We are a small integrator that builds transport robots to order for workshops, laboratories and light factories. Each customer gets their own fixture on top: a tote rack, a roller bed, a cabinet. We need one compact autonomous mobile robot base to put under all of them, about 50 a year.

It finds its way without tracks or markers, takes orders over the site's WiFi, and lets an operator see what is ahead. People walk around it, so its state must be visible from every side. Aisles are narrow and it must turn where it stands. Floors are indoor concrete or vinyl, dusty, sometimes wet-mopped, with door sills and short ramps. If power fails on a ramp, it must stay there. Our own fitters service it with hand tools; tyres and battery are changed on site. It charges from our 24 V plug-in chargers.

| Need | Target or limit |
|---|---|
| Payload | 50 kg, its centre up to 70 mm off the middle and 130 mm above the top |
| Carrying surface | flat, takes a 400 × 300 mm tote without overhang |
| Speed | 1 m/s |
| Ramps, laden | drives up 5 %, stays put on 10 % without power |
| Door sills, bevelled | 10 mm |
| Emergency stop | to ISO 13850, independent of software; at rest within 0.5 m on the level |
| Turning on the spot | within a 720 mm circle |
| Width, height | at most 550 mm, 280 mm |
| Mass without fixture | at most 35 kg, for two people to lift |
| Run time | 5 h at a mean 80 W |
| Obstacle view | at least 150° to the front |
| Cost to make | at most 3,500 EUR each; dedicated tooling at most 5,000 EUR in all |

---

I start with the turning circle, because it shapes everything else. A body of about 640 × 490 mm with square corners has a diagonal of 806 mm, too much for 720. So the drive wheels go on one line at mid-length, and the two ends become arcs about that middle. The deck is 600 × 450 mm with ends of R300. The skirt flares 5° to 639 × 489 mm at its hem, and the robot turns in 639 mm. A 400 × 300 tote has its corners 250 mm from the middle, so it stands wholly on the deck.

For loads I take 31 kg of robot and 50 kg of payload, 81 kg. A 5 % ramp pulls with 40 N, starting at 0.5 m/s² adds 40 N, and rolling at 2 % adds 16 N. On wheels of 170 mm that is 96 × 0.085 / 2 = 4.1 N m each, at 112 rpm for 1 m/s. On 10 % the pull is 79 N.

**Keeping the drive wheels on the floor**

Two drive wheels and four castors on a rigid frame fail at the first sill. With a front castor on 10 mm, a wheel midway between the castors hangs about 5 mm in the air. Sprung drive wheels are the usual cure, but the payload is larger than the robot. Springs set for 135 N a wheel when laden would carry 270 of the empty robot's 304 N and leave almost nothing on the castors.

So each drive wheel shares a rocker with the front castor on its side, and the chassis rests on the rockers' pivot and the two rear castors. Grip then grows with the load, and there is nothing to adjust. The pivot lies 120 mm ahead of the wheels, so a load 70 mm forward is still 50 mm behind it. The price is grip. The pivot takes 217/337 of a centred load and the wheel 67/187 of that, so the drive wheels get only 0.23 of the payload: about 80 N each when empty, 135 N with 50 kg.

The rocker swings from −4 to +5°, a dip of 10 or a sill of 13 mm under the wheel. Two 2 mm rubber pads on the castor shelf end the travel against edges of the side frames.

The worst case is the laden robot hung on its drive wheels over a hump, with the load to one side: 490 N on one wheel. About the pivot, less the rocker's own weight, that puts some 1,200 N on the rear pad. It also puts about 49 N m into the 16 mm journal of the pivot shaft, 120 MPa. If that wheel also slides inward at a friction of 0.6, another 26 N m, and 35 N m across them, bring it to about 210 MPa, close to the yield of annealed 303 stainless. The shaft is therefore of quenched and tempered 42CrMo4, which yields above 600 MPa, and is nickel-plated against rust; this case is still to be tested. Each rocker runs on two flanged plastic bushes about 50 mm apart. The castors are bought, 50 mm, rated 50 kg, or 490 N; the worst case I see is about 410 N, just over what castors for 40 kg bear, when the robot reverses with the load 80 mm back and one rear castor stands alone on a sill. Full brakes in reverse add 36 N m over the 291 mm from pivot to castor, about 120 N for an instant. That makes 530 N, 8 % over the rating, so the rear castors must give way to stronger ones, and these are to be tested.

The arms are milled from 20 mm 6061, with both faces alike so that one part serves both sides. The castor shelf is turned over for the other side.

**A braked wheel beside the battery**

Five hours at 80 W is 400 Wh. A 24 V, 20 Ah LiFePO4 pack (25.6 V nominal) gives 410 Wh from 80 % of its charge. It measures 190 × 130 × 135 mm and sits low in the middle. Between its tray and the tyre there are 91 mm, or about 120 mm if I used the full 550 mm of width. An in-line gearmotor with a brake, some 180 mm long, fits neither. Ready-made hub motors fit, but their shaft stands still, so a brake has nothing to hold.

I therefore buy a frameless outer-rotor motor, 6 N m rated and 12 peak against the 4.1 needed, and build it into a turned aluminium hub without a reducer. The axle turns with the hub, and its tail carries a bought spring-applied brake on the inner face of the arm. The axle runs in a 6003 and a 6004, 33 mm apart. With 490 N on the wheel and a side force of 0.6 of that, the 6003 sees about 0.8 kN and the 6004 about 1.3 kN, well under their static ratings of about 3 and 5 kN. Both bearing seats and the stator's seat are turned in one chucking, because the air gap is only 0.5 mm.

The tyre is bonded to a separate rim held by six flush M4 screws. It comes off through the wheel arch while the motor stays shut.

**Stopping without the computer**

Two brakes of 8 N m give 16 / 0.085 = 188 N at the floor, 2.4 times the pull on 10 %. The latching stop button has two normally closed contacts. One feeds the first motor relay and both brakes, the other the second relay in series, so either cuts the drives whatever the software does. The computer stays on. But if the first contact sticks, only the software can close the brakes, and the robot may coast; the second must be wired to cut them too. The relays aren't drawn on the power board yet.

The tyres set the real limit. Braking acts 100 mm below the pivot and lightens the drive wheels, so at a friction of 0.6 I expect them to pass 135 N. That gives 81 / (2 × 135) = 0.30 m from 1 m/s.

**Structure and covers for fifty a year**

The tooling limit rules out an injection mould for a 640 mm shell. Folded sheet metal would need no tool, but it can't follow the round corners cheaply and would shut in the WiFi aerial. A 3 mm ABS shell, vacuum-formed over one tool, does both; its 5° flare is also the draft. Forming can't make the undercut slot for the lidar, so the fascia is a separate print in PA12, as are the camera bezel and the rear panel's frame.

The chassis is flat 6061, laser-cut, drilled and tapped: a 4 mm base plate, a 4 mm inner plate, and two 8 mm side frames between them. The frames lead the load from the front deck posts to the pivot shaft. The rear posts stand directly on the castor brackets.

The motor driver sits on the base plate, which cools it. Both circuit boards lie above the inner plate, out of the wheels' spray. The motor cables climb over the brakes and follow the rockers to the pivot, where movement is least, then pass windows in the side frames. Every connector on the power and control boards is keyed.

The lidar scans 115 mm above the floor in a slot that opens to about 170°. A camera looks out above it. A lit opal ring runs right round under the deck.

Assembly starts with the rear castors and motor driver on the base plate. The pivot shaft, side frames, rockers and hub motors are built up as one unit on the bench and screwed on. Tray, inner plate, boards, battery and harness follow, then shell, fascia, lidar, rear panel, plugs and deck, and the tyres last. For service, eight screws free the deck; boards and fuses lie open and the battery lifts out by its handle. Work on a motor or brake is slower: deck, rear panel, lidar, fascia, shell and front castor come off first.

**Against the brief**

- Turning circle 639 mm, width 489, height 250: met. The pressure-sensitive edge may add 25 mm all round, which makes 689 and 539, still met. Tote: met.
- Fixture: missed so far, as the deck has only its own eight screws. Fixing holes that leave these within reach must be agreed with the buyer and added.
- Payload: missed under full brakes in reverse, which put 530 N on a rear castor rated 490 N for an instant, until stronger castors are fitted; otherwise the pivot shaft is nominally at 210 of 600 MPa, with fatigue at its sharp shoulder still to be worked out, and a rear castor at 410 of 490 N; the shaft on a hump and a rear castor alone on a sill, braked in reverse, are to be tested. I allow 80 mm off the middle and 150 mm up. There I estimate 42 N m holding the chassis down against 36 N m from full brakes; to be tested.
- Speed and 5 % ramp: met by the motors, 4.1 of 6 N m at 112 rpm; the tyres' grip on a wet ramp is to be tested.
- Staying on 10 %: the brakes suffice. The tyres need a friction of 0.33, or 0.39 with the load 80 mm back; to be tested on mopped floors.
- Sills: travel is enough for 13 mm. Starting up a bevel of 1 in 2 needs a friction near 0.5; to be tested. From rest it climbs a square step of only about 3 mm.
- Stop: 0.30 m, or an estimated 0.36 m with the load back, plus the delay of relays and brakes; to be tested. Stopping in 0.5 m takes 81 N, a friction of 0.33, or 0.40 with the load back, before any delay; if mopped floors give less, the speed there must drop. Down a 10 % ramp it takes 0.7 m, and up to 1.2 m with the load back.
- Mass: budget 28 kg. The pieces add up to about 31 kg before the harness, over my budget but inside 35; to be weighed with the safety scanner and the edge.
- Run time: met by calculation with a new pack, 410 / 80 = 5.1 h; the unused 20 % of the charge is the reserve for ageing.
- Charging: through a socket in the rear panel. The pack needs up to 29.2 V, and the plug a bridge that keeps the drives off; the buyer must say whether the chargers suit.
- Dust and wet: not shown for the motor driver and brakes, which lie below the inner plate; their sealing or a splash guard has to be worked out.
- View: met with the present lidar, about 170°; to be checked again in the slot for the safety scanner.
- Stop function: button and circuit are laid out for ISO 13850, but for the brakes' single contact, and the rear panel is painted yellow, since the red button needs a yellow background; to be assessed.
- Cost: not costed, and in doubt, since the safety scanner alone can take most of the 3,500 EUR. The forming tool has yet to be priced against the 5,000 EUR. The single forming tool, the printed covers, the laser-cut plates and the parts shared left and right serve it.

Three more weak spots remain. Nothing looks backward or to the sides, so the controller must let it reverse only at about 0.1 m/s and a short way, and let its corners swing no faster when it turns on the spot. A pressure-sensitive edge along the rear hem and round all four corners, at most 25 mm thick, must open both stop loops at a touch; whether it yields far enough is to be tested. The lidar is a navigation scanner, not a safety-rated one. A safety laser scanner of performance level d must replace it and open both stop loops, with a field that follows the safely measured speed and always outreaches the stop; a fixed one of over 1.2 m would halt it before every aisle wall. It is bigger and far dearer, so the slot and the cost have to be worked out with it. And about 12.5 kg on the very nose of the empty robot tips the chassis 4° onto its stops; if the buyer sets loads down there, the pivot must move forward.

The need to run where people walk around it is missed: the model that follows has neither the safety scanner nor the edge. For the edge, the fixing to the shell, the leads and the switching of both loops have still to be worked out. Until the robot has both it must not go to any site with people.

design.py (build123d, millimetres) builds the pieces and their assembly, and ends with product, the parts list, where each made piece names the folder of its shop programs. Its other words: bodies: what moves as one, the first standing still; joins: how the copies of a body hold; joints: a tree, each at 0 in the pose drawn; holds_by: the pair that keeps a setting, or hand, or load; stops: copies that meet at the end of a range; rolls: how it runs on the floor; cables: drawn only; order: each copy with the way it comes from, and how far; show: about six seconds of the product at work; along: threaded on before the wire is fixed; in_place: wound, tied or threaded where it sits; carries: the load of its use; yearly: how many are made in a year; spec: the ratings, loads, sizes and flows of such a product; drives: what moves each axis; tools: tool points with their payload; tolerances: datums, sizes and fits that matter, by piece. Part 1 of 3:

FILE: design.py
"""Compact autonomous mobile robot base: two braked hub motors on rockers, four castors, a lidar and a flat deck. The front looks toward -y."""
import functools
import math

from build123d import *


UP = (Align.CENTER, Align.CENTER, Align.MIN)
DOWN = (Align.CENTER, Align.CENTER, Align.MAX)
SIDES = {"left": 1, "right": -1}  # the robot's own sides, along x
QUADRANTS = [(1, -1), (-1, -1), (1, 1), (-1, 1)]

# Fasteners, by thread
PITCH = {2.5: 0.45, 3: 0.5, 4: 0.7, 5: 0.8, 6: 1}
CLEARANCE = {2.5: 2.7, 3: 3.4, 4: 4.5, 5: 5.5, 6: 6.6}
KEY_SIZE = {2.5: 1.5, 3: 2, 4: 2.5, 5: 3, 6: 4}
CLINCH = {3: (4.2, 6.3, 1.5), 5: (6.4, 8.7, 2)}  # shank, body, height
SINK = 2.24  # ISO 10642 head, in thread diameters
INSERT_D, INSERT_L, INSERT_HOLE_DEPTH, INSERT_LEAD_IN = 5.6, 8, 9, 1  # heat-set insert M4
INSERT_FLANGE_D, INSERT_FLANGE_T = 8, 1  # the plate bears on the flange, so that the screw clamps metal only
BOND = 0.1  # glue line
CIRCLIPS = {14: (13.4, 1, 2.1, 3.5), 16: (15.2, 1, 2.2, 3.7), 17: (16.2, 1, 2.3, 3.8), 35: (37, 1.5, 3.4, 5.4)}  # DIN 471 and 472: groove, thickness, width, lugs
CIRCLIP_PLAY = 0.1  # by which a groove is wider than its ring

# Deck and light line
DECK_TOP, DECK_T = 250, 5
HALF_WIDTH, END_R, CORNER_R = 225, 300, 90
DECK_HOLES = [(150, 156), (96, 232)]  # one pair, repeated at each corner
POSTS = [(sx * x, sy * y) for sx, sy in QUADRANTS for x, y in DECK_HOLES]
FRONT_POSTS, REAR_POSTS = POSTS[:4], POSTS[4:]
DIFFUSER_H, DIFFUSER_OUT, DIFFUSER_IN = 10, 1, -11  # offsets from the deck's outline
DECK_GAP = 1.5  # outlasts the scatter of shell, diffuser, brackets and posts
DIFFUSER_Z = DECK_TOP - DECK_T - DECK_GAP - DIFFUSER_H
STRIP_W, STRIP_T, STRIP_GAP, STRIP_NOTCH = 8, 2, 16, 6

# Shell
HEM, FLARE, WALL = 28, 5, 3
SHELL_TOP = DIFFUSER_Z - BOND  # the ledge is skimmed flat for the diffuser
STRIP_Z = DIFFUSER_Z + (DIFFUSER_H - STRIP_W) / 2
SHOULDER_R = 6  # where the wall turns into the ledge under the diffuser
UPSTAND_IN, UPSTAND_H = -17, 9  # the rim that stiffens the ledge, behind the light strip
ARCH_R, ARCH_Z, ARCH_LEAN = 110, 75, 23
CORNER = (HALF_WIDTH - CORNER_R, math.sqrt((END_R - CORNER_R) ** 2 - (HALF_WIDTH - CORNER_R) ** 2))  # the middle of a corner's arc
LUG_D, LUG_H, LUG_REACH, LUG_PAD = 14, 12, 20, (26, 44)
LUG_R, LUG_ANGLES = 94, (9, 41)  # about each corner

# Fascia
FASCIA_TOP, FASCIA_HEM_X, FASCIA_TOP_X, FASCIA_R = 168, 162, 151, 38
FASCIA_GAP, FASCIA_RIM, LIDAR_PLAY = 0.8, 8, 1.5
NOTCH = [(160, 58, 4), (143, 61, 9), (143, 79, 9), (157, 88, 6)]  # x, z, radius
SLOT_FLOOR, SLOT_ROOF, SLOT_R, SLOT_LIP_R = 88, 138, 6, 3
SLOT_MOUTH, SLOT_BACK = (146, -279), (52, -221)  # the side walls run between these
FASCIA_SCREW_Z, FASCIA_BOSS_D = 155, 12
FASCIA_LUG = ((132, -272), -64)

# Camera window
BEZEL_Z, BEZEL, BEZEL_PROUD, BEZEL_MOUTH = 204, (82, 44), 5, (73, 35)
BEZEL_PLUG, BEZEL_DEPTH, OPENING_PLAY, OPENING_R = (74, 36), 7, 0.6, 4
WINDOW, WINDOW_UP, WINDOW_T, WINDOW_LAP, WINDOW_SUNK = (58, 20), 3, 2, 2, 2
SILL_W, SILL_SUNK = 38, 1  # the raised middle of the sill

# Rear panel
PANEL_Y, PANEL_Z, PANEL_W, PANEL_H, PANEL_T = 280, 145, 170, 84, 2  # so deep that the stop button stays inside the hem
PANEL_SCREWS = (152, 66)
PANEL_SEAT, PANEL_R, FRAME_FLANGE = 16, 6, 12  # PANEL_SEAT: width of the seat behind its rim
FRAME = (PANEL_W + 1 + 2 * WALL, PANEL_H + 1 + 2 * WALL, PANEL_R + WALL)
SWITCH_X, CHARGE_X = 52, -52
STOP_HOLE, SWITCH_HOLE, CHARGE_HOLE = 22.3, 23, 16.2
STOP_TRAVEL, ROCKER_TIP = 5, 10

# Chassis
PLATE_T, EAR_R = 4, 5  # EAR_R: the free corners of the bent brackets
BASE_TOP = HEM + PLATE_T
BASE_OUT = 14  # offset from the deck's outline
WHEEL_BAY = [(106, 34, 8), (184, 34, 8), (184, 84, 8), (256, 166)]  # corners of the cut-out, behind the axle; the brake dips into its inner part
LIDAR_HATCH = 56
INNER_Z = 176
INNER_TOP = INNER_Z + PLATE_T
INNER_CORNERS = [(182, 150), (108, 255)]
CABLE_WINDOWS = [(0, -214, 100, 26), (0, 224, 140, 32), (-90, -92, 24, 28), (160, 85, 22, 22), (-160, 85, 22, 22)]  # x, y, width, length: sensors, rear panel, motor feed, brakes
BATTERY_GAP, KEY_HOLE = 7, 10  # round the battery in the inner plate; way for a straight key
POST_AF, STUD_L, STUD_RUN_OUT, POST_THREAD = 14, 14, 2, 15

# Castors, 50 x 20 under a 60 x 60 plate
CASTOR_D, CASTOR_W, CASTOR_H, CASTOR_TRAIL = 50, 20, 70, 23
CASTOR_PLATE, CASTOR_HOLES, CASTOR_T, CASTOR_RACE = 60, 48, 2, 40
CASTOR_X, CASTOR_Y = [(a + b) / 2 for a, b in zip(*DECK_HOLES)]  # midway between a pair of posts
FRONT_CASTOR_Y = -210
POST_SPAN = math.dist(*DECK_HOLES)
BRACKET_TURN = math.degrees(math.atan2(DECK_HOLES[1][1] - DECK_HOLES[0][1], DECK_HOLES[1][0] - DECK_HOLES[0][0]))
CASTOR_OPENING = 112
BRACKET_T, BRACKET_W, BRACKET_SPAN, BRACKET_L = 3, 68, 120, 174
BRACKET_FOOT_HOLES = (154, 44)
BRACKET_RISE = CASTOR_H - BASE_TOP
POST_FOOT = CASTOR_H + BRACKET_T
LOWER_POST_L, UPPER_POST_L = INNER_Z - POST_FOOT, DECK_TOP - DECK_T - INNER_TOP

# Drive wheel: z runs outward from the middle of the tread, x points to the floor
TRACK, WHEEL_D, TYRE_W = 424, 170, 45
AXLE_Z = WHEEL_D / 2
FLANGE_D, FLANGE_T = 150, 4
RIM_D, RIM_HALF = 144, 19
HUB_FACE = RIM_HALF + FLANGE_T
HUB_D, HUB_PLAY, RIM_PILOT_L, RIM_RELIEF = 134, 0.08, 8, 1  # the rim slides onto the hub, and is centred by the last of its bore
RIM_PCD, RIM_SCREWS, RIM_SEAM = 120, 6, 0.5  # flush screws in the wheel's face
HUB_DISC, HUB_DOME = (106, 24.5), (56, 26)  # diameter and height of the two raised faces
ROTOR_D, MAGNET_D, STATOR_D, STATOR_BORE, STACK = 126, 112, 111, 72, 22
POLES, TEETH, WINDING = 30, 27, 3.5
TOOTH_GAP = 2  # between the tips of the stator's teeth
HUB_ROOMS, BOSS_D, BOSS_Z = [(112, 16), (96, RIM_HALF)], 44, 11  # diameter and floor of the rooms for winding and encoder
PILOT_D, PILOT_L, PILOT_PLAY = 20, 6, 0.02  # centres the hub on the axle's flange
AXLE_FLANGE_Z, HUB_PCD, HUB_SCREWS, HUB_THREAD = 7, 34, 6, 9.5
# The axle turns with the wheel, so the inner rings are tight on it (k6) and the outer rings slide into their seats (H7)
BEARINGS = {"6003": (17, 35, 10, 22.8, 4.8), "6004": (20, 42, 12, 27, 6)}  # bore, outside, width, inner ring, balls
INNER_BEARING_Z, OUTER_BEARING_Z, BEARING_FIT = -42, -10, 0.01  # the inboard one is fixed both ways; a wave washer loads the other
WAVE_D, WAVE_BORE, WAVE_T, WAVE_H = 41.6, 35, 0.5, 2
AXLE_END, AXLE_TAIL_D, AXLE_RELIEF, COLLAR_D = -76, 13.99, 0.1, 25
KEY_B, KEY_L, KEY_DEPTH, KEY_Z = 5, 16, 3, -63  # DIN 6885 A
COVER_D, COVER_T, COVER_Z = 146, 4, -22  # it stands still; its inner face
FELT_D, FELT_BORE, FELT_T = 142, 128, -RIM_HALF - COVER_Z  # wipes the ends of hub and rim
SPIGOT_D, SPIGOT_PLAY, SPIGOT_END, SPIGOT_LIP_D = 44, 0.04, -44, 29  # centres the stator carrier in the rocker arm
RECESS_D, RECESS_Z, SHOULDER_D, CARRIER_PCD = 66, 2, 75, 56
ENCODER_D, ENCODER_W = 50, 5
READER_R, READER_SPREAD, READER_FOOT, READER_THREAD = 28.5, 18, 3, 7  # 0.5 off the ring
LEAD_R, LEAD_HOLE, TERMINAL_W, TERMINAL_H = 53, 16, 10, 4.5  # the leads leave above the brake
ENCODER_LEAD_D, ENCODER_LEAD_Z, ENCODER_SOCKET_R = 2.5, -17, 43  # behind the stator it runs to a socket on the Hall board
PASSAGE_D, PASSAGE_Z = 6, -13  # its way through the stator carrier, wide enough for its plug; floor of the slot
PHASE_LEAD, SENSOR_LEAD = (7.5, 2.7), (4.5, -4.2)  # diameter, and place behind the middle of the grommet
LEAD_CREST = (-40, 154)  # y and z in the robot, where both have cleared the brake

# Brake: springs close it, a coil opens it
BRAKE_D, BRAKE_L, BRAKE_PCD, BRAKE_HOLE, BRAKE_SLEEVE = 103, 49.8, 90, 5.3, 9
BRAKE_FLANGE, BRAKE_DISC, BRAKE_PLATE, BRAKE_GAP = 7, 7, 6, 0.2
BRAKE_BORE, BRAKE_HUB, BRAKE_HUB_L, BRAKE_KEYWAY, BRAKE_LEAD_Z = 14, 30, 20, 2.3, 29

# Rockers, as (y, z) from the side
# Each joins a drive wheel to a front castor. The chassis stands on the pivot and the rear castors, so the pivot lies well ahead of the load.
# The drive wheels bear 80 N each when empty, 135 N with 50 kg. Laden, at a friction of 0.5, it starts up a sill of 13 that is bevelled 1 in 2.
PIVOT = (-120, 100)
ROCK = (-4, 5)  # castor up, castor down: a dip of 10 or a sill of 13 under the drive wheel
ARM_T, ARM_BOSS_R, ARM_TOP, ARM_NOSE_Y, ARM_NOSE_H, ARM_BACK_Z, ARM_KNEE_Y, ARM_R = 20, 52, 130, -226, 22, 120, -135, 12
ARM_OUT = TRACK / 2 + COVER_Z - COVER_T
ARM_IN = ARM_OUT - ARM_T
SHELF_T, SHELF_THREAD, SHELF_SCREW_Y = 8, 14, (-212, -176, -90, -73)
SHELF_TOP = CASTOR_H + SHELF_T
SHELF_CORNERS = [(92, -243, 8), (158, -243, 8), (ARM_OUT, ARM_NOSE_Y, 8), (ARM_OUT, -64, 5), (102, -64, 5), (102, -96, 5), (146, -96, 12), (146, -168, 12), (92, -168, 8)]  # x, y
SLEEVE_D, SLEEVE_SEAT_D, SLEEVE_PRESS, SLEEVE_X, SLEEVE_L = 30, 26, 0.05, 122, 60
BUSH_BORE, BUSH_D, BUSH_L, BUSH_FLANGE, BUSH_T = 16, 18, 12, 24, 1
SHAFT_D, SHAFT_PLAY, SHAFT_GROOVE, END_PLAY, SHIM_D, SHIM_T = 20, 0.05, (19, 4.5), 0.3, 22, 0.5
SHAFT_SHOULDER, SHIM_X = SLEEVE_X - BUSH_T, SLEEVE_X + SLEEVE_L + BUSH_T + END_PLAY
STOP_D, STOP_H, STOP_PADS = 20, 2, (FRONT_CASTOR_Y, -76)  # on the shelf, ahead of the pivot and behind it; thin, so that under full load they keep the tyre off the arch

# Side frames: they lead the load from the front posts to the pivot shaft
SIDE_T, SIDE_X = 8, 114
SIDE_NOSE, SIDE_TAIL, SIDE_BEAM_Z = -245, 170, 140
SIDE_STOPS = [(-224, -152), (-98, -58)]  # the two edges that the end stops meet
SIDE_BOSS, SIDE_KNEE, SIDE_HEEL_RAMP = 22, -128, 8  # metal under the pivot's middle; rear edge of the front leg; from the boss to the rear stop edge
SIDE_ARCH, SIDE_ARCH_TOP, SIDE_ARCH_R, SIDE_LEG = 57, 152, 45, 90  # the brake rises and falls in the arch
SIDE_WINDOWS = [(-208, 136, 30, 40), (-154, 140, 52, 32), (-88, 134, 36, 44)]  # y, z, width, height; the motor's cables pass the second
SIDE_TOP_Y, SIDE_FOOT_Y, SIDE_THREAD = (-232, -163, -30, 156), (-146, -134, 74), 10

# Battery
BATTERY, BATTERY_Y = (190, 130, 135), 15  # 48 cells of 26650 in two layers
HANDLE_L, HANDLE_H, HANDLE_T = 100, 26, 2
TRAY_T, TRAY_H, TRAY_TAB, TRAY_SCREWS, TRAY_PLAY = 2, 24, 56, (150, 90), 1
TRAY_HALF = [size / 2 + TRAY_PLAY + TRAY_T / 2 for size in BATTERY[:2]]  # to the middle of each wall
TRAY_SIDE = 2 * (TRAY_HALF[1] - 4 * TRAY_T)
PAD_T = 4
BATTERY_Z = BASE_TOP + TRAY_T + PAD_T
STRAP_X, STRAP_W, STRAP_T, STRAP_LAP = 55, 25, 1.2, 100

# Lidar
LIDAR_Y, LIDAR_D, LIDAR_Z, LIDAR_BASE_H, LIDAR_H = -270, 76, 84, 22, 41
LIDAR_HOLES, LIDAR_LEAD_Y, LIDAR_LEAD_Z, LIDAR_LEAD_HOLE = (40, 40), 8, 58, 25  # the plug passes hole and grommet
LIDAR_BRACKET_T, LIDAR_BRACKET_W, LIDAR_NOSE_R, LIDAR_LEG_Y, LIDAR_FOOT_L = 2.5, 68, 16, 42, 26
LIDAR_FOOT_SCREWS = [(x, LIDAR_LEG_Y + 19) for x in (-22, 22)]

# Camera
CAMERA = (56, 22, 37)
CAMERA_Y = -271
CAMERA_FEET = [(x, CAMERA_Y) for x in (-18, 18)]
CAMERA_BRACKET_T, CAMERA_BRACKET_W, CAMERA_TAB_Y, CAMERA_TAB_EDGE, CAMERA_TAIL_Y = 2, 60, -288, 8, -234
CAMERA_BRACKET_SCREWS = [(x, -244) for x in (-20, 20)]

# Electrics
BOARD_T, BOARD_R, STANDOFF_H = 1.6, 3, 8
DRIVER, DRIVER_Y, DRIVER_SCREWS = (130, 76, 30), -138, (100, 88)
DRIVER_PHASES, DRIVER_SENSORS, DRIVER_CAN, DRIVER_SUPPLY_Y, DRIVER_TERMINAL_H = (42, -5), (42, -27), (-15, -26), 24, 10  # those on top lie ahead of the pivot shaft
POWER_BOARD, POWER_Y, POWER_HOLES = (170, 100), 150, [(x, y) for x in (-80, 0, 80) for y in (-45, 45)]
CONTROL_BOARD, CONTROL_Y, CONTROL_HOLES = (140, 90), -146, (130, 80)
BOARD_Z = INNER_TOP + STANDOFF_H  # both boards lie above the inner plate, out of the wheels' spray
COMPUTER, COMPUTER_AT, COMPUTER_HOLES, COMPUTER_RISE = (85, 56), (-17, 4), (58, 49), 12  # about the middle of its holes
USB_Z, USB_PLUG_L = 6, 20
ANTENNA, ANTENNA_Y, ANTENNA_Z = (80, 20, 1), -95, 208
BEND = 3.2  # radius of a cable's bends, in diameters
CLIP_D, CLIP_T, CLIP_REACH, CLIP_X, CLIP_Y = 7, 1.2, 11.5, 135, 45
# Keyed connectors: length, width, height of the header, height of the plug above it
CONNECTORS = {"XT60": (15.5, 8.2, 16, 9), "VH2": (7.9, 8.5, 9.4, 7), "VH3": (11.8, 8.5, 9.4, 7), "VH4": (15.8, 8.5, 9.4, 7),
              "XH2": (7.4, 5.8, 7, 3), "XH3": (9.9, 5.8, 7, 3), "XH4": (12.4, 5.8, 7, 3), "XH5": (14.9, 5.8, 7, 3), "XH6": (17.4, 5.8, 7, 3), "XH7": (19.9, 5.8, 7, 3)}
# Their pins, by family: diameter, hole, pitch, place off the header's middle
PINS = {"XT": (4.3, 4.5, 7.2, 0), "VH": (1.5, 1.7, 3.96, 0.55), "XH": (0.7, 0.95, 2.5, 0.5)}
PIN_L, MAIN_FUSE, FUSE_PEG = 3.2, (56, -14), 2.4
# Ports: kind, x and y on the board, turn
POWER_PORTS = {"battery": ("XT60", 75, -24, 90), "motor": ("XT60", -75, -24, 90), "charge": ("VH3", -52, 42, 0), "stop": ("XH4", -16, 42, 0), "switch": ("VH2", 20, 42, 0),
               "link": ("VH4", 62, 42, 0), "signals out": ("XH7", 39, 42, 0), "left brake": ("XH2", 78, 24, 90), "right brake": ("XH2", 78, 10, 90)}
CONTROL_PORTS = {"feed": ("VH4", 46, 36, 0), "computer": ("XH6", 24, 18, 90), "lidar": ("XH5", -42, -37, 0), "can": ("XH3", -15, -37, 0),
                 "light": ("XH4", 46, -37, 0), "signals in": ("XH7", 10, 38, 0), "gauge": ("XH3", -42, 38, 0)}


# ---------------------------------------------------------------- shared shapes

def grid(span):
    """The four corners of a rectangle about the origin."""
    return [(sx * span[0] / 2, sy * span[1] / 2) for sx, sy in QUADRANTS]


def polar(radius, angle):
    return radius * math.cos(math.radians(angle)), radius * math.sin(math.radians(angle))


def outline(corners):
    """A face through corners (x, y) or (x, y, radius)."""
    with BuildSketch() as face:
        Polygon(*[c[:2] for c in corners], align=None)
        for x, y, radius in (c for c in corners if len(c) == 3):
            fillet(face.vertices().sort_by_distance((x, y, 0))[0], radius)
    return face.sketch


def both_sides(half):
    """Corners on the +x side, followed by their mirror images."""
    return [*half, *[(-c[0], *c[1:]) for c in reversed(half)]]


def circles(holes):
    """A pattern of holes, given as (diameter, places)."""
    with BuildSketch() as pattern:
        for d, places in holes:
            with Locations(*places):
                Circle(d / 2)
    return pattern.sketch


def turned(profile):
    """A body of revolution about z through corners (radius, z)."""
    with BuildPart() as body:
        revolve(Plane.XZ * outline(profile), Axis.Z)
    return body.part


def hexagon_corner(across):
    """The 30 degree line, as (radius, depth) at both ends, along which a hexagon's corners are turned off."""
    return (across / 2 - 0.25, 0), (0.6 * across, (0.1 * across + 0.25) * math.tan(math.radians(30)))


def hexagon(across, length):
    (flat, _), (corner, drop) = hexagon_corner(across)
    with BuildPart() as bar:
        with BuildSketch():
            RegularPolygon(across / 2, 6, major_radius=False)
        extrude(amount=length)
        add(turned([(0, 0), (flat, 0), (corner, drop), (corner, length - drop), (flat, length), (0, length)]), mode=Mode.INTERSECT)
    return bar.part


def tapped_hole(d, depth):
    """A blind tapped hole from z = 0 downward: thread, three pitches of core hole and the drill's point."""
    core, floor = (d - PITCH[d]) / 2, -depth - 3 * PITCH[d]
    return turned([(0, 0), (0, floor - core / math.tan(math.radians(59))), (core, floor), (core, -depth), (d / 2, -depth), (d / 2, 0)])


def insert_hole():
    """The hole for a heat-set insert from z = 0 downward, with a recess for its flange and a lead-in that takes the melt."""
    r, flange, floor = INSERT_D / 2, INSERT_FLANGE_D / 2, -INSERT_FLANGE_T
    return turned([(0, 0), (0, -INSERT_HOLE_DEPTH), (r, -INSERT_HOLE_DEPTH), (r, floor - INSERT_LEAD_IN), (r + INSERT_LEAD_IN, floor), (flange, floor), (flange, 0)])


def plan(out=0):
    """The deck's outline, offset by out: two straight sides, and ends that are arcs about the middle."""
    with BuildSketch() as face:
        Circle(END_R + out)
        Rectangle(2 * (HALF_WIDTH + out), 3 * END_R, mode=Mode.INTERSECT)
        fillet([v for v in face.vertices() if abs(v.Y) > 1], CORNER_R + out)
    return face.sketch


def flare(z):
    """How far the skin stands outside the deck's outline at height z."""
    return (DECK_TOP - z) * math.tan(math.radians(FLARE))


@functools.cache
def skin(inset=0):
    """The flared body from the hem to the light line, inset from the outer face."""
    with BuildPart() as body:
        extrude(Plane.XY.offset(HEM) * plan(flare(HEM) - inset), amount=SHELL_TOP - HEM, taper=FLARE)
    return body.part


def band(outer, inner, z, height):
    """An upright ring between two offsets of the deck's outline."""
    with BuildPart() as ring:
        with BuildSketch(Plane.XY.offset(z)):
            add(plan(outer))
            add(plan(inner), mode=Mode.SUBTRACT)
        extrude(amount=height)
    return ring.part


def fascia_outline(out=0):
    """The fascia from the front, with a round notch in each side; it runs on below the hem."""
    with BuildSketch() as face:
        add(outline(both_sides([(FASCIA_HEM_X + 1, HEM - 14), *NOTCH, (FASCIA_TOP_X, FASCIA_TOP, FASCIA_R)])))
        if out:
            offset(amount=out)
    return face.sketch


def arch_outline(out=0):
    """The wheel arch from the side: an arc, and legs that spread toward the hem."""
    y, z = polar(ARCH_R + out, ARCH_LEAN)
    foot = y + (ARCH_Z + z) * math.tan(math.radians(ARCH_LEAN))
    with BuildSketch() as face:
        with BuildLine():
            ThreePointArc((y, ARCH_Z + z), (0, ARCH_Z + ARCH_R + out), (-y, ARCH_Z + z))
            Polyline((-y, ARCH_Z + z), (-foot, 0), (foot, 0), (y, ARCH_Z + z))
        make_face()
    return face.sketch


def lug():
    """A foot on the base plate for a heat-set insert, with a gusset; it runs along x into the wall."""
    with BuildPart() as foot:
        with BuildSketch(Plane.XY.offset(BASE_TOP)):
            SlotCenterPoint((LUG_REACH / 2, 0), (0, 0), LUG_D)
        extrude(amount=LUG_H)
        low = BASE_TOP + LUG_H - 1
        extrude(Plane.XZ * outline([(-LUG_D / 4, low), (LUG_REACH, low), (LUG_REACH, low + LUG_PAD[1])]), amount=WALL / 2, both=True)
        with Locations(Location((0, 0, BASE_TOP), (180, 0, 0))):
            add(insert_hole(), mode=Mode.SUBTRACT)
    return foot.part


def bent(corners, t):
    """The section of a sheet along its middle line, bent square at each corner with an inside radius of one thickness."""
    points = [Vector(*c) for c in corners]
    normals = [(b - a).normalized().rotate(Axis.Z, 90) for a, b in zip(points, points[1:])]
    edges = []
    for side in (1, -1):
        edge = [(points[0] + normals[0] * side * t / 2, )]
        for p, before, after in zip(points[1:], normals, normals[1:]):
            edge.append((p + (before + after) * side * t / 2, t if before.cross(after).Z * side > 0 else 2 * t))
        edge.append((points[-1] + normals[-1] * side * t / 2, ))
        edges += [(p.X, p.Y, *radius) for p, *radius in edge[::-side]]
    return outline(edges)


def bezel_frame():
    """The plane of the skin at the camera window; z looks out."""
    return Plane((0, -END_R - flare(BEZEL_Z), BEZEL_Z), x_dir=(1, 0, 0), z_dir=(0, *polar(1, 180 - FLARE)))


def bracket_places():
    """Each rear castor's bracket on the base plate, its x along the line through its two posts."""
    return [Location((sx * CASTOR_X, sy * CASTOR_Y, 0), math.degrees(math.atan2(sy * polar(1, BRACKET_TURN)[1], sx * polar(1, BRACKET_TURN)[0]))) for sx, sy in QUADRANTS[2:]]


def rocked(y, z, angle):
    """Where a point of a rocker lies when it has turned about its pivot."""
    moved = Vector(y - PIVOT[0], z - PIVOT[1]).rotate(Axis.Z, angle)
    return PIVOT[0] + moved.X, PIVOT[1] + moved.Y


BRACKET_FEET = [tuple((place * Pos(*hole)).position)[:2] for place in bracket_places() for hole in grid(BRACKET_FOOT_HOLES)]
LUGS = [Location((sx * CORNER[0], sy * CORNER[1], 0), math.degrees(math.atan2(sy * y, sx * x))) * Pos(LUG_R) for sx, sy in QUADRANTS for x, y in (polar(1, a) for a in LUG_ANGLES)]
LUG_SCREWS = [tuple(place.position)[:2] for place in LUGS]
FASCIA_SCREWS = [(side * FASCIA_LUG[0][0], FASCIA_LUG[0][1]) for side in SIDES.values()]
DRIVER_FEET = [(x, DRIVER_Y + y) for x, y in grid(DRIVER_SCREWS)]
LIDAR_FEET = [(x, LIDAR_Y + y) for x, y in LIDAR_FOOT_SCREWS]
TRAY_FEET = [(x, BATTERY_Y + y) for x, y in grid(TRAY_SCREWS)]
POWER_FEET = [(x, POWER_Y + y) for x, y in POWER_HOLES]
CONTROL_FEET = [(x, CONTROL_Y + y) for x, y in grid(CONTROL_HOLES)]
COMPUTER_FEET = [(COMPUTER_AT[0] + x, COMPUTER_AT[1] + y) for x, y in grid(COMPUTER_HOLES)]
POWER_CLIPS = [(-CLIP_X - CLIP_REACH, y) for y in (CLIP_Y, -CLIP_Y)]
SIGNAL_CLIPS = [(CLIP_X + CLIP_REACH, y) for y in (CLIP_Y, -CLIP_Y)]
SIDE_TOPS, SIDE_FEET, SHAFT_SCREWS = [[(side * SIDE_X, y) for side in SIDES.values() for y in row] for row in (SIDE_TOP_Y, SIDE_FOOT_Y, PIVOT[:1])]
BASE_TAPS = {4: [*TRAY_FEET, *DRIVER_FEET, *LIDAR_FEET]}
INNER_TAPS = {4: [*CAMERA_BRACKET_SCREWS, *POWER_CLIPS, *SIGNAL_CLIPS], 3: POWER_FEET + CONTROL_FEET}
FRONT_CASTORS = [(side * CASTOR_X, FRONT_CASTOR_Y) for side in SIDES.values()]
REAR_CASTORS = [(side * CASTOR_X, CASTOR_Y) for side in SIDES.values()]
SHELF_TAPS = {5: [(CASTOR_X + x, FRONT_CASTOR_Y + y) for x, y in grid((CASTOR_HOLES, CASTOR_HOLES))]}
SHELF_SCREWS = [(ARM_OUT - ARM_T / 2, y) for y in SHELF_SCREW_Y]
HUB_HOLES = [polar(HUB_PCD / 2, 360 / HUB_SCREWS * k) for k in range(HUB_SCREWS)]
RIM_HOLES = [polar(RIM_PCD / 2, 360 / RIM_SCREWS * (k + 0.5)) for k in range(RIM_SCREWS)]
CARRIER_HOLES = [polar(CARRIER_PCD / 2, 45 + 90 * k) for k in range(4)]
BRAKE_HOLES = [polar(BRAKE_PCD / 2, 180 + 120 * k) for k in range(3)]
READER_HOLES = [polar(READER_R, 180 + side * READER_SPREAD) for side in (-1, 1)]
ARM_TAPS = {5: [(y, AXLE_Z + z) for y, z in CARRIER_HOLES + BRAKE_HOLES]}
FASCIA_SCREW_Y = -END_R - flare(FASCIA_SCREW_Z + SINK * 3 / 2)
STRAP_Y = BATTERY[1] / 2 + STRAP_T / 2


# ---------------------------------------------------------------- covers

def make_deck():
    with BuildPart() as deck:
        extrude(plan(), amount=DECK_T)
        with Locations(*[(x, y, DECK_T) for x, y in POSTS]):
            CounterSinkHole(CLEARANCE[4] / 2, SINK * 4 / 2, counter_sink_angle=90)
    return deck.part


def tub(inset=0, bottom=HEM):
    """The shell as formed, as a solid: the flared wall, its shoulder, the ledge and the upstand."""
    ledge = SHELL_TOP - inset
    with BuildPart() as body:
        extrude(Plane.XY.offset(bottom) * plan(flare(bottom) - inset), amount=ledge - bottom, taper=FLARE)
        fillet(body.edges().group_by(Axis.Z)[-1], SHOULDER_R - inset)
        extrude(Plane.XY.offset(ledge) * plan(UPSTAND_IN - inset + flare(ledge) - flare(SHELL_TOP)), amount=3 * UPSTAND_H, taper=FLARE)
        fillet(body.faces().filter_by(Plane.XY).sort_by(Axis.Z)[1].inner_wires()[0].edges(), SHOULDER_R - WALL + inset)
    return body.part


def opening(z, width, height, radius):
    """What is routed out of an end wall for a piece of that size."""
    with BuildSketch() as face:
        with Locations((0, z)):
            RectangleRounded(width + 2 * OPENING_PLAY, height + 2 * OPENING_PLAY, radius)
    return face.sketch


def make_shell():
    with BuildPart() as shell:
        add(tub())
        add(tub(WALL), mode=Mode.SUBTRACT)
        split(bisect_by=Plane.XY.offset(SHELL_TOP + UPSTAND_H), keep=Keep.BOTTOM)
        extrude(Plane.YZ * arch_outline(), amount=END_R, both=True, mode=Mode.SUBTRACT)
        with BuildSketch(Plane.XZ.offset(END_R + UPSTAND_IN)):  # the strip's lead is laid into this notch
            SlotCenterPoint((0, DECK_TOP), (0, STRIP_Z + STRIP_W / 2), STRIP_NOTCH)
        extrude(amount=2 * WALL, both=True, mode=Mode.SUBTRACT)
        for face, end in ((fascia_outline(FASCIA_GAP), -1), (opening(BEZEL_Z, *BEZEL_PLUG, OPENING_R), -1), (opening(PANEL_Z, *FRAME), 1)):
            extrude(Plane.XZ * face, amount=2 * END_R, dir=(0, end, 0), mode=Mode.SUBTRACT)
    return shell.part


def make_shell_lug():
    """About its screw; the pad at +x is bonded to the wall in a corner."""
    heights = (BASE_TOP, BASE_TOP + LUG_PAD[1])
    room = [Pos(-LUG_R) * turned([(0, heights[0]), *[(CORNER_R + flare(z) - inset, z) for z in heights], (0, heights[1])]) for inset in (WALL + BOND, 2 * WALL)]
    with BuildPart() as foot:
        with Locations((LUG_REACH, 0, BASE_TOP)):
            Box(2 * LUG_REACH, *LUG_PAD, align=UP)
        add(room[1], mode=Mode.SUBTRACT)
        add(lug())
        add(room[0], mode=Mode.INTERSECT)
    return foot.part


def make_panel_frame():
    """A pocket for the rear panel, flush with the skin, on a flange that is bonded inside the shell."""
    seat = Plane((0, PANEL_Y - PANEL_T, PANEL_Z), x_dir=(-1, 0, 0), z_dir=(0, 1, 0))
    width, height, radius = FRAME
    with BuildPart() as flange:
        with BuildSketch(seat):
            RectangleRounded(width + 2 * FRAME_FLANGE, height + 2 * FRAME_FLANGE, radius + FRAME_FLANGE)
        extrude(amount=PANEL_H, both=True)
        add(skin(WALL + BOND), mode=Mode.INTERSECT)
        add(skin(2 * WALL), mode=Mode.SUBTRACT)
    with BuildPart() as frame:
        with BuildSketch(seat.offset(-INSERT_HOLE_DEPTH)):
            RectangleRounded(*FRAME)
        extrude(amount=PANEL_H)
        add(skin(), mode=Mode.INTERSECT)
        add(flange.part)
        with BuildSketch(seat):
            RectangleRounded(width - 2 * WALL, height - 2 * WALL, PANEL_R)
        extrude(amount=PANEL_H, mode=Mode.SUBTRACT)
        with BuildSketch(seat):
            RectangleRounded(PANEL_W - 2 * PANEL_SEAT, PANEL_H - 2 * PANEL_SEAT, PANEL_R)
        extrude(amount=-INSERT_HOLE_DEPTH, mode=Mode.SUBTRACT)
        with Locations(seat), Locations(*grid(PANEL_SCREWS)):
            add(insert_hole(), mode=Mode.SUBTRACT)
    return frame.part


def lidar_slot(out=0):
    """The room round the lidar: a wedge that opens toward the front, with coved corners."""
    mouth, back = Vector(*SLOT_MOUTH), Vector(*SLOT_BACK)
    far = mouth + (mouth - back) * 0.8
    with BuildPart() as room:
        with BuildSketch(Plane.XY.offset(SLOT_FLOOR - out)):
            add(outline(both_sides([(far.X, far.Y), (back.X, back.Y, 8 * SLOT_R)])))
            if out:
                offset(amount=out, kind=Kind.INTERSECTION)
        extrude(amount=SLOT_ROOF - SLOT_FLOOR + 2 * out)
        fillet([e for e in room.edges() if abs((e @ 0).Z - (e @ 1).Z) < 1 and e.center().Y > far.Y + 1], SLOT_R + out)
    return room.part


def make_fascia():
    front = extrude(Plane.XZ * fascia_outline(), amount=2 * END_R, dir=(0, -1, 0))
    with BuildPart() as rim:  # stiffens the edge from inside, above the base plate
        add(front)
        extrude(Plane.XZ * fascia_outline(-WALL), amount=2 * END_R, dir=(0, -1, 0), mode=Mode.SUBTRACT)
        add(skin(WALL / 2), mode=Mode.INTERSECT)
        add(skin(FASCIA_RIM), mode=Mode.SUBTRACT)
        split(bisect_by=Plane.XY.offset(BASE_TOP + DECK_GAP))
    screw = Plane((0, FASCIA_SCREW_Y, FASCIA_SCREW_Z), z_dir=(0, -1, 0))
    with BuildPart() as fascia:
        add(skin())
        add(skin(WALL), mode=Mode.SUBTRACT)
        add(rim.part)
        add(lidar_slot(WALL) & skin(WALL / 2))
        add(front, mode=Mode.INTERSECT)
        add(lidar_slot(), mode=Mode.SUBTRACT)
        fillet(fascia.faces().filter_by(GeomType.CONE).sort_by_distance((0, -2 * END_R, HEM))[0].inner_wires()[0].edges(), SLOT_LIP_R)
        with Locations((0, LIDAR_Y, SLOT_FLOOR - WALL)):
            Cylinder(LIDAR_D / 2 + LIDAR_PLAY, 2 * WALL, align=UP, mode=Mode.SUBTRACT)
        (x, y), way = FASCIA_LUG
        add([Location((side * x, y, 0), side * (way + 90) - 90) * lug() & skin(WALL / 2) for side in SIDES.values()])
        with BuildSketch(screw.offset(-WALL / 2)):  # boss that bears on the camera bracket
            Circle(FASCIA_BOSS_D / 2)
        extrude(amount=FASCIA_SCREW_Y - CAMERA_TAB_Y + WALL / 2)
        head, bore = SINK * 3 / 2 + 0.1, CLEARANCE[3] / 2
        with Locations(screw):
            add(turned([(0, 2), (head, 2), (head, 0.1), (bore, 0.1 + bore - head), (bore, -4 * FASCIA_RIM), (0, -4 * FASCIA_RIM)]), mode=Mode.SUBTRACT)
    return fascia.part


def make_camera_bezel():
    face = bezel_frame()
    pane = Plane(face.from_local_coords((0, WINDOW_UP, -WINDOW_SUNK)), face.x_dir, face.z_dir)
    with BuildPart() as bezel:
        with BuildSketch(face.offset(-BEZEL_PROUD)):
            RectangleRounded(BEZEL[0] + 4, BEZEL[1] + 4, 7)
        with BuildSketch(face.offset(BEZEL_PROUD)):
            RectangleRounded(BEZEL[0] - 4, BEZEL[1] - 4, 4)
        loft()
        add(skin(-BOND), mode=Mode.SUBTRACT)
        with BuildSketch(face.offset(1)):
            RectangleRounded(*BEZEL_PLUG, OPENING_R)
        extrude(amount=-BEZEL_DEPTH - 1)
        with BuildSketch(face.offset(BEZEL_PROUD)):
            RectangleRounded(*BEZEL_MOUTH, 2)
        with BuildSketch(pane.offset(1)):
            RectangleRounded(*WINDOW, 2)
        loft(mode=Mode.SUBTRACT)
        with BuildSketch(pane):
            RectangleRounded(*WINDOW, 2)
        extrude(amount=1, mode=Mode.SUBTRACT)
        with BuildSketch(pane):
            with Locations((0, -WINDOW[1] / 2)):
                Rectangle(SILL_W, (BEZEL_MOUTH[1] - WINDOW[1]) / 2 + WINDOW_UP, align=(Align.CENTER, Align.MAX))
        extrude(amount=WINDOW_SUNK + BEZEL_PROUD - SILL_SUNK)
        with BuildSketch(pane):  # rebate for the pane
            RectangleRounded(*[size + 2 * WINDOW_LAP + 0.8 for size in WINDOW], 2)
        extrude(amount=-BEZEL_DEPTH, mode=Mode.SUBTRACT)
    return bezel.part


def make_camera_window():
    with BuildPart() as window:
        with BuildSketch():
            RectangleRounded(*[size + 2 * WINDOW_LAP for size in WINDOW], 2)
        extrude(amount=WINDOW_T)
    return window.part


def make_light_diffuser():
    return band(DIFFUSER_OUT, DIFFUSER_IN, 0, DIFFUSER_H)


def make_rear_panel():
    with BuildPart() as panel:
        with BuildSketch():
            RectangleRounded(PANEL_W, PANEL_H, PANEL_R)
            for x, d in ((0, STOP_HOLE), (-SWITCH_X, SWITCH_HOLE), (-CHARGE_X, CHARGE_HOLE)):
                with Locations((x, 0)):
                    Circle(d / 2, mode=Mode.SUBTRACT)
            with Locations(*grid(PANEL_SCREWS)):
                Circle(CLEARANCE[4] / 2, mode=Mode.SUBTRACT)
        extrude(amount=PANEL_T)
    return panel.part


# ---------------------------------------------------------------- chassis

def make_base_plate():
    bay, bay_r, mouth_y = [*WHEEL_BAY, *[(x, -y, *radius) for x, y, *radius in reversed(WHEEL_BAY)]], WHEEL_BAY[0][2], WHEEL_BAY[-1][1]
    with BuildPart() as plate:
        with BuildSketch() as flat:
            add(plan(BASE_OUT))
            for side in SIDES.values():
                add(outline([(side * x, *rest) for x, *rest in bay]), mode=Mode.SUBTRACT)
            fillet([v for v in flat.vertices() if abs(v.X) > HALF_WIDTH + BASE_OUT - 0.1 and abs(v.Y) < mouth_y - 10], bay_r)
            with Locations(*FRONT_CASTORS, *REAR_CASTORS):
                Circle(CASTOR_OPENING / 2, mode=Mode.SUBTRACT)
            with Locations((0, LIDAR_Y)):  # way in for the lidar's screws and plug
                RectangleRounded(LIDAR_HATCH, LIDAR_HATCH, 8, mode=Mode.SUBTRACT)
            with Locations((0, BATTERY_Y)), Locations(*grid((2 * STRAP_X, 2 * STRAP_Y))):
                SlotOverall(STRAP_W + 7, 5, mode=Mode.SUBTRACT)
            add(circles([(CLEARANCE[5], BRACKET_FEET + SIDE_FEET + SHAFT_SCREWS), (CLEARANCE[4], LUG_SCREWS + FASCIA_SCREWS), *BASE_TAPS.items()]), mode=Mode.SUBTRACT)
        extrude(amount=PLATE_T)
    return plate.part


def make_inner_plate():
    with BuildPart() as plate:
        with BuildSketch():
            corners = [(x, y, 20) for x, y in INNER_CORNERS]
            add(outline(both_sides([*[(x, -y, r) for x, y, r in reversed(corners)], *corners])))
            for x, y, width, length in ((0, BATTERY_Y, *[size + 2 * BATTERY_GAP for size in BATTERY[:2]]), *CABLE_WINDOWS):  # the battery lifts out through the first
                with Locations((x, y)):
                    RectangleRounded(width, length, 10, mode=Mode.SUBTRACT)
            add(circles([(CLEARANCE[6] + 0.4, POSTS), (CLEARANCE[5], SIDE_TOPS), (KEY_HOLE, DRIVER_FEET), *INNER_TAPS.items()]), mode=Mode.SUBTRACT)
        extrude(amount=PLATE_T)
    return plate.part


def make_side_frame():
    """Lying flat: x is the robot's y, y its z. The castor shelf swings round its front leg, under two edges that the end stops meet squarely."""
    (nose, throat), (heel, toe) = [[rocked(y, SHELF_TOP + STOP_H, angle) for y in edge] for edge, angle in zip(SIDE_STOPS, ROCK)]
    boss = PIVOT[1] - SIDE_BOSS
    with BuildPart() as frame:
        with BuildSketch():
            add(outline([(SIDE_NOSE, INNER_Z, 2), (SIDE_NOSE, SIDE_BEAM_Z, 10), (*nose, 3), (*throat, 6), (throat[0], BASE_TOP, 1), (SIDE_KNEE, BASE_TOP, 1), (SIDE_KNEE, boss, 4),
                         (heel[0] - SIDE_HEEL_RAMP, boss, 4), (*heel, 4), (*toe, 3), (toe[0], SIDE_ARCH_TOP, SIDE_ARCH_R), (SIDE_ARCH, SIDE_ARCH_TOP, SIDE_ARCH_R), (SIDE_ARCH, BASE_TOP, 2), (SIDE_LEG, BASE_TOP, 2),
                         (SIDE_LEG, SIDE_BEAM_Z, 30), (SIDE_TAIL, SIDE_BEAM_Z, 10), (SIDE_TAIL, INNER_Z, 2)]))
            for y, z, width, height in SIDE_WINDOWS:
                with Locations((y, z)):
                    RectangleRounded(width, height, 12, mode=Mode.SUBTRACT)
            add(circles([(SHAFT_D, [PIVOT])]), mode=Mode.SUBTRACT)  # H7
        extrude(amount=SIDE_T)
        for row, z, way in ((SIDE_TOP_Y, INNER_Z, 1), (SIDE_FOOT_Y, BASE_TOP, -1)):
            with Locations(*[Plane((y, z, SIDE_T / 2), z_dir=(0, way, 0)) for y in row]):
                add(tapped_hole(4, SIDE_THREAD), mode=Mode.SUBTRACT)
        with Locations(Plane((PIVOT[0], boss, SIDE_T / 2), z_dir=(0, 1, 0))):  # set screw
            Cylinder(2, SIDE_BOSS, align=UP, mode=Mode.SUBTRACT)
    return frame.part


def make_castor_bracket():
    t, leg = BRACKET_T, (BRACKET_SPAN + BRACKET_T) / 2
    with BuildPart() as bracket:
        extrude(Plane.XZ * bent(both_sides([(BRACKET_L / 2, t / 2), (leg, t / 2), (leg, BRACKET_RISE + t / 2)]), t), amount=BRACKET_W / 2, both=True)
        fillet([e for e in bracket.edges().filter_by(Axis.Z) if abs(e.center().X) > BRACKET_L / 2 - 1], EAR_R)
        holes = circles([(CLINCH[5][0], grid((CASTOR_HOLES, CASTOR_HOLES)) + grid(BRACKET_FOOT_HOLES)), (CLEARANCE[6], [(-POST_SPAN / 2, 0), (POST_SPAN / 2, 0)])])
        extrude(holes, amount=BRACKET_RISE + t, mode=Mode.SUBTRACT)
    return bracket.part


def make_lower_post():
    top = LOWER_POST_L + STUD_L
    with BuildPart() as post:
        add(hexagon(POST_AF, LOWER_POST_L))
        add(turned([(0, LOWER_POST_L), (3, LOWER_POST_L), (3, top - 0.8), (2.2, top), (0, top)]))
        add(tapped_hole(6, POST_THREAD), rotation=(180, 0, 0), mode=Mode.SUBTRACT)
    return post.part


def make_upper_post():
    with BuildPart() as post:
        add(hexagon(POST_AF, UPPER_POST_L))
        add(tapped_hole(6, POST_THREAD), rotation=(180, 0, 0), mode=Mode.SUBTRACT)
        with Locations((0, 0, UPPER_POST_L)):
            add(tapped_hole(4, POST_THREAD), mode=Mode.SUBTRACT)
    return post.part


def make_battery_tray():
    t, (half_x, half_y) = TRAY_T, TRAY_HALF
    with BuildPart() as tray:
        extrude(Plane.XZ * bent(both_sides([(half_x, TRAY_H), (half_x, t / 2)]), t), amount=TRAY_SIDE / 2, both=True)
        extrude(Plane.YZ * bent(both_sides([(half_y, TRAY_H), (half_y, t / 2)]), t), amount=TRAY_TAB / 2, both=True)
        fillet(tray.edges().group_by(Axis.Z)[-1].filter_by(lambda e: abs(e.length - t) < 0.01), EAR_R)
        extrude(circles([(CLEARANCE[4], grid(TRAY_SCREWS))]), amount=t, mode=Mode.SUBTRACT)
    return tray.part


def make_battery_pad():
    with BuildPart() as pad:
        with BuildSketch():
            RectangleRounded(BATTERY[0] - 6, BATTERY[1] - 14, 6)
            add(circles([(12, grid(TRAY_SCREWS))]), mode=Mode.SUBTRACT)
        extrude(amount=PAD_T)
    return pad.part


def make_lidar_bracket():
    t, rise = LIDAR_BRACKET_T, LIDAR_Z - BASE_TOP
    leg = LIDAR_LEG_Y - t / 2
    with BuildPart() as bracket:
        extrude(Plane.YZ * bent([(-LIDAR_BRACKET_W / 2, rise - t / 2), (leg, rise - t / 2), (leg, t / 2), (LIDAR_LEG_Y + LIDAR_FOOT_L, t / 2)], t), amount=LIDAR_BRACKET_W / 2, both=True)
        fillet(bracket.edges().filter_by(Axis.Z).group_by(Axis.Y)[0], LIDAR_NOSE_R)
        fillet(bracket.edges().filter_by(Axis.Z).group_by(Axis.Y)[-1], EAR_R)
        holes = circles([(CLEARANCE[3], grid(LIDAR_HOLES)), (LIDAR_LEAD_HOLE, [(0, LIDAR_LEAD_Y)]), (CLEARANCE[4], LIDAR_FOOT_SCREWS)])
        extrude(holes, amount=rise, mode=Mode.SUBTRACT)
        with Locations(Plane((0, leg, LIDAR_LEAD_Z - BASE_TOP), z_dir=(0, 1, 0))):
            Cylinder(LIDAR_LEAD_HOLE / 2, 2 * t, mode=Mode.SUBTRACT)
    return bracket.part


def make_camera_bracket():
    t, screw_z = CAMERA_BRACKET_T, FASCIA_SCREW_Z - INNER_TOP
    tab = CAMERA_TAB_Y + t / 2
    with BuildPart() as bracket:
        extrude(Plane.YZ * bent([(CAMERA_TAIL_Y, t / 2), (tab, t / 2), (tab, screw_z - CAMERA_TAB_EDGE)], t), amount=CAMERA_BRACKET_W / 2, both=True)
        fillet(bracket.edges().filter_by(Axis.Z).group_by(Axis.Y)[-1] + bracket.edges().filter_by(Axis.Y).group_by(Axis.Z)[0], EAR_R)
        extrude(circles([(CLEARANCE[3], CAMERA_FEET), (CLEARANCE[4], CAMERA_BRACKET_SCREWS)]), amount=t, mode=Mode.SUBTRACT)
        with Locations(Plane((0, tab, screw_z), z_dir=(0, 1, 0))):
            Cylinder(CLINCH[3][0] / 2, 2 * t, mode=Mode.SUBTRACT)
    return bracket.part


# ---------------------------------------------------------------- rockers

def groove(d, flank, toward):
    """Both ends of a circlip's groove along the axis: from the flank that bears, toward what the ring holds."""
    return sorted((flank, flank + toward * (CIRCLIPS[d][1] + CIRCLIP_PLAY)))


def grooved(r, floor_d, ends):
    """The corners of a groove, for a profile that runs along +z."""
    return [(r, ends[0]), (floor_d / 2, ends[0]), (floor_d / 2, ends[1]), (r, ends[1])]


PIVOT_GROOVE = groove(BUSH_BORE, SHIM_X + SHIM_T + CIRCLIPS[BUSH_BORE][1], -1)
SCREW_GROOVE = (SIDE_X - SHAFT_GROOVE[1] / 2, SIDE_X + SHAFT_GROOVE[1] / 2)


def make_pivot_shaft():
    """It keeps both rockers on one axis, and takes their tilting moments."""
    r, journal = (SHAFT_D - SHAFT_PLAY) / 2, (BUSH_BORE - SHAFT_PLAY) / 2
    half = [*grooved(r, SHAFT_GROOVE[0], SCREW_GROOVE), (r, SHAFT_SHOULDER - 0.3), (r - 0.3, SHAFT_SHOULDER), (journal, SHAFT_SHOULDER),
            *grooved(journal, CIRCLIPS[BUSH_BORE][0], PIVOT_GROOVE), (journal, ARM_OUT - 0.3), (journal - 0.3, ARM_OUT), (0, ARM_OUT)]
    return turned([*half, *[(radius, -z) for radius, z in reversed(half)]])


def arm_outline():
    """The rocker arm from the side: a boss for motor and brake, flat on top under their cables, and a beam over the castor shelf."""
    with BuildSketch() as side:
        add(circles([(2 * ARM_BOSS_R, [(0, AXLE_Z)])]))
        with Locations((0, ARM_TOP)):
            Rectangle(2 * ARM_BOSS_R, ARM_BOSS_R, align=(Align.CENTER, Align.MIN), mode=Mode.SUBTRACT)
        add(outline([(0, ARM_BACK_Z), (ARM_KNEE_Y, ARM_BACK_Z), (ARM_NOSE_Y, SHELF_TOP + ARM_NOSE_H), (ARM_NOSE_Y, SHELF_TOP), (0, SHELF_TOP)]))
        fillet([v for v in side.vertices() if ARM_NOSE_Y + 1 < v.X < ARM_BOSS_R - 1], ARM_R)
        fillet(side.vertices().group_by(Axis.X)[0], 3)
    return side.sketch

def make_rocker_arm():
    """Lying flat: x is the robot's y, y its z. Both faces are alike, so it serves either side."""
    with BuildPart() as arm:
        extrude(arm_outline(), amount=ARM_T)
        extrude(circles([(SPIGOT_D, [(0, AXLE_Z)]), (SLEEVE_SEAT_D, [PIVOT])]), amount=ARM_T, mode=Mode.SUBTRACT)  # H7
        chamfer(arm.edges().filter_by(GeomType.CIRCLE).filter_by(lambda e: e.is_closed), 0.5)
        extrude(circles(ARM_TAPS.items()), amount=ARM_T, mode=Mode.SUBTRACT)
        with Locations(*[Plane((y, SHELF_TOP, ARM_T / 2), z_dir=(0, -1, 0)) for y in SHELF_SCREW_Y]):
            add(tapped_hole(6, SHELF_THREAD), mode=Mode.SUBTRACT)
    return arm.part


def make_pivot_sleeve():
    """Pressed into the arm up to its shoulder; it sets the two bushes 50 apart."""
    r, seat, bore, shoulder = SLEEVE_D / 2, (SLEEVE_SEAT_D + SLEEVE_PRESS) / 2, BUSH_D / 2, ARM_IN - SLEEVE_X
    return turned([(bore + 0.5, 0), (r - 0.5, 0), (r, 0.5), (r, shoulder), (seat, shoulder), (seat, SLEEVE_L - 1), (seat - 0.4, SLEEVE_L),
                   (bore + 0.5, SLEEVE_L), (bore, SLEEVE_L - 0.5), (bore, 0.5)])


def make_castor_shelf():
    """For the left side; turned over, it serves the right."""
    with BuildPart() as shelf:
        with BuildSketch():
            add(outline(SHELF_CORNERS))
            add(circles([(CLEARANCE[6], SHELF_SCREWS), *SHELF_TAPS.items()]), mode=Mode.SUBTRACT)
        extrude(amount=SHELF_T)
    return shelf.part


def make_end_stop():
    with BuildPart() as stop:
        Cylinder(STOP_D / 2, STOP_H, align=UP)
    return stop.part


# ---------------------------------------------------------------- hub motor but for the wheel's face and the tyre

INNER_BORE, INNER_D, INNER_W = BEARINGS["6003"][:3]
OUTER_BORE, OUTER_D, OUTER_W = BEARINGS["6004"][:3]
INNER_END, OUTER_END = INNER_BEARING_Z + INNER_W, OUTER_BEARING_Z + OUTER_W
WAVE_Z, AXLE_TIP = OUTER_BEARING_Z - WAVE_H, BOSS_Z + PILOT_L
BRAKE_Z = COVER_Z - COVER_T - ARM_T
BRAKE_HUB_Z = BRAKE_Z - BRAKE_FLANGE
TAIL_CLIP_Z = BRAKE_HUB_Z - BRAKE_HUB_L - CIRCLIPS[BRAKE_BORE][1]
AXLE_CLIP_Z = INNER_BEARING_Z - CIRCLIPS[INNER_BORE][1]
TAIL_GROOVE, AXLE_GROOVE, BORE_GROOVE = groove(BRAKE_BORE, TAIL_CLIP_Z, 1), groove(INNER_BORE, AXLE_CLIP_Z, 1), groove(INNER_D, INNER_END + CIRCLIPS[INNER_D][1], -1)


def make_axle():
    tail, inner, outer, pilot = AXLE_TAIL_D / 2, (INNER_BORE + BEARING_FIT) / 2, (OUTER_BORE + BEARING_FIT) / 2, (PILOT_D - PILOT_PLAY) / 2
    neck, shank = (INNER_BORE - AXLE_RELIEF) / 2, (OUTER_BORE - AXLE_RELIEF) / 2
    with BuildPart() as axle:
        add(turned([(0, AXLE_END), (tail - 0.5, AXLE_END), (tail, AXLE_END + 0.5), *grooved(tail, CIRCLIPS[BRAKE_BORE][0], TAIL_GROOVE), (tail, BRAKE_HUB_Z),
                    (neck - 0.5, BRAKE_HUB_Z), (neck, BRAKE_HUB_Z + 0.5), *grooved(neck, CIRCLIPS[INNER_BORE][0], AXLE_GROOVE)[:3], (inner, AXLE_GROOVE[1]), (inner, INNER_END),
                    (shank, INNER_END), (shank, OUTER_BEARING_Z - 2), (outer, OUTER_BEARING_Z - 1), (outer, OUTER_END), (COLLAR_D / 2, OUTER_END), (COLLAR_D / 2, AXLE_FLANGE_Z),
                    (BOSS_D / 2, AXLE_FLANGE_Z), (BOSS_D / 2, BOSS_Z), (pilot, BOSS_Z), (pilot, AXLE_TIP - 0.5), (pilot - 0.5, AXLE_TIP), (0, AXLE_TIP)]))
        extrude(circles([(CLEARANCE[4], HUB_HOLES)]), amount=BOSS_Z, mode=Mode.SUBTRACT)
        with BuildSketch(Plane((BRAKE_BORE / 2 - KEY_DEPTH, 0, KEY_Z), x_dir=(0, 0, 1), z_dir=(1, 0, 0))):  # key seat
            SlotOverall(KEY_L, KEY_B)
        extrude(amount=KEY_B, mode=Mode.SUBTRACT)
    return axle.part


def make_stator_carrier():
    """Both bearing seats and the stator's seat are turned in one chucking, which keeps the air gap even."""
    r, spigot, inner, outer = (STATOR_BORE - BOND) / 2, (SPIGOT_D - SPIGOT_PLAY) / 2, (INNER_D + BEARING_FIT) / 2, (OUTER_D + BEARING_FIT) / 2
    bore = [(SPIGOT_LIP_D / 2, SPIGOT_END), (SPIGOT_LIP_D / 2, INNER_BEARING_Z), (inner, INNER_BEARING_Z), *grooved(inner, CIRCLIPS[INNER_D][0], BORE_GROOVE),
            (inner, WAVE_Z - 0.3), (inner + 0.3, WAVE_Z), (outer, WAVE_Z), (outer, RECESS_Z - 0.5), (outer + 0.5, RECESS_Z), (RECESS_D / 2, RECESS_Z), (RECESS_D / 2, STACK / 2)]
    with BuildPart() as carrier:
        add(turned([*bore, (r - 0.5, STACK / 2), (r, STACK / 2 - 0.5), (r, -STACK / 2), (SHOULDER_D / 2, -STACK / 2), (SHOULDER_D / 2, COVER_Z),
                    (spigot, COVER_Z), (spigot, SPIGOT_END + 0.5), (spigot - 0.5, SPIGOT_END)]))
        extrude(circles([(CLEARANCE[5], CARRIER_HOLES)]), amount=-COVER_Z, both=True, mode=Mode.SUBTRACT)
        with Locations(*[(x, y, RECESS_Z) for x, y in READER_HOLES]):
            add(tapped_hole(3, READER_THREAD), mode=Mode.SUBTRACT)
        extrude(circles([(PASSAGE_D, [(-READER_R, 0)])]), amount=-COVER_Z, both=True, mode=Mode.SUBTRACT)  # the encoder's lead goes down under its reader
        with BuildSketch(Plane.XY.offset(COVER_Z)):  # and out through a slot in the back
            SlotCenterPoint((-SHOULDER_D / 2, 0), (-READER_R, 0), PASSAGE_D)
        extrude(amount=PASSAGE_Z - COVER_Z, mode=Mode.SUBTRACT)
    return carrier.part


def make_hub():
    """The motor's rotor housing; its outer end is the seat for the rim."""
    r, rotor, pilot = (HUB_D - HUB_PLAY) / 2, ROTOR_D / 2, PILOT_D / 2
    (disc_d, disc_z), (dome_d, dome_z), ((wide_d, wide_z), (deep_d, deep_z)) = HUB_DISC, HUB_DOME, HUB_ROOMS
    with BuildPart() as hub:
        add(turned([(0, AXLE_TIP + 1), (pilot, AXLE_TIP + 1), (pilot, BOSS_Z + 0.5), (pilot + 0.5, BOSS_Z), (BOSS_D / 2, BOSS_Z),
                    (BOSS_D / 2, deep_z), (deep_d / 2, deep_z), (deep_d / 2, wide_z), (wide_d / 2, wide_z), (wide_d / 2, STACK / 2), (rotor, STACK / 2), (rotor, 1 - RIM_HALF), (rotor + 0.5, -RIM_HALF),
                    (r - 0.5, -RIM_HALF), (r, 0.5 - RIM_HALF), (r, RIM_HALF - 1), (r - 1, RIM_HALF), (disc_d / 2, RIM_HALF),
                    (disc_d / 2, HUB_FACE), (disc_d / 2 - 3, disc_z), (dome_d / 2, disc_z), (dome_d / 2 - 3, dome_z), (0, dome_z)]))
        with Locations(*[Location((x, y, BOSS_Z), (180, 0, 0)) for x, y in HUB_HOLES]):
            add(tapped_hole(4, HUB_THREAD), mode=Mode.SUBTRACT)
        extrude(circles([(4, RIM_HOLES)]), amount=RIM_HALF, mode=Mode.SUBTRACT)  # M4 for the rim
    return hub.part


def make_rim():
    """It carries the tyre, and comes off through the wheel arch while the motor stays shut."""
    r, pilot, relief, flange, eye = RIM_D / 2, HUB_D / 2, (HUB_D + RIM_RELIEF) / 2, FLANGE_D / 2, (HUB_DISC[0] + RIM_SEAM) / 2
    with BuildPart() as rim:
        add(turned([(relief + 0.5, -RIM_HALF), (r - 0.5, -RIM_HALF), (r, 0.5 - RIM_HALF), (r, RIM_HALF), (flange, RIM_HALF), (flange, HUB_FACE - 1), (flange - 1, HUB_FACE),
                    (eye, HUB_FACE), (eye, RIM_HALF + 0.5), (eye + 0.5, RIM_HALF), (pilot, RIM_HALF), (pilot, RIM_HALF - RIM_PILOT_L), (relief, RIM_HALF - RIM_PILOT_L - 1), (relief, 0.5 - RIM_HALF)]))
        with Locations(*[(x, y, HUB_FACE) for x, y in RIM_HOLES]):
            CounterSinkHole(CLEARANCE[4] / 2, SINK * 4 / 2, counter_sink_angle=90)
    return rim.part
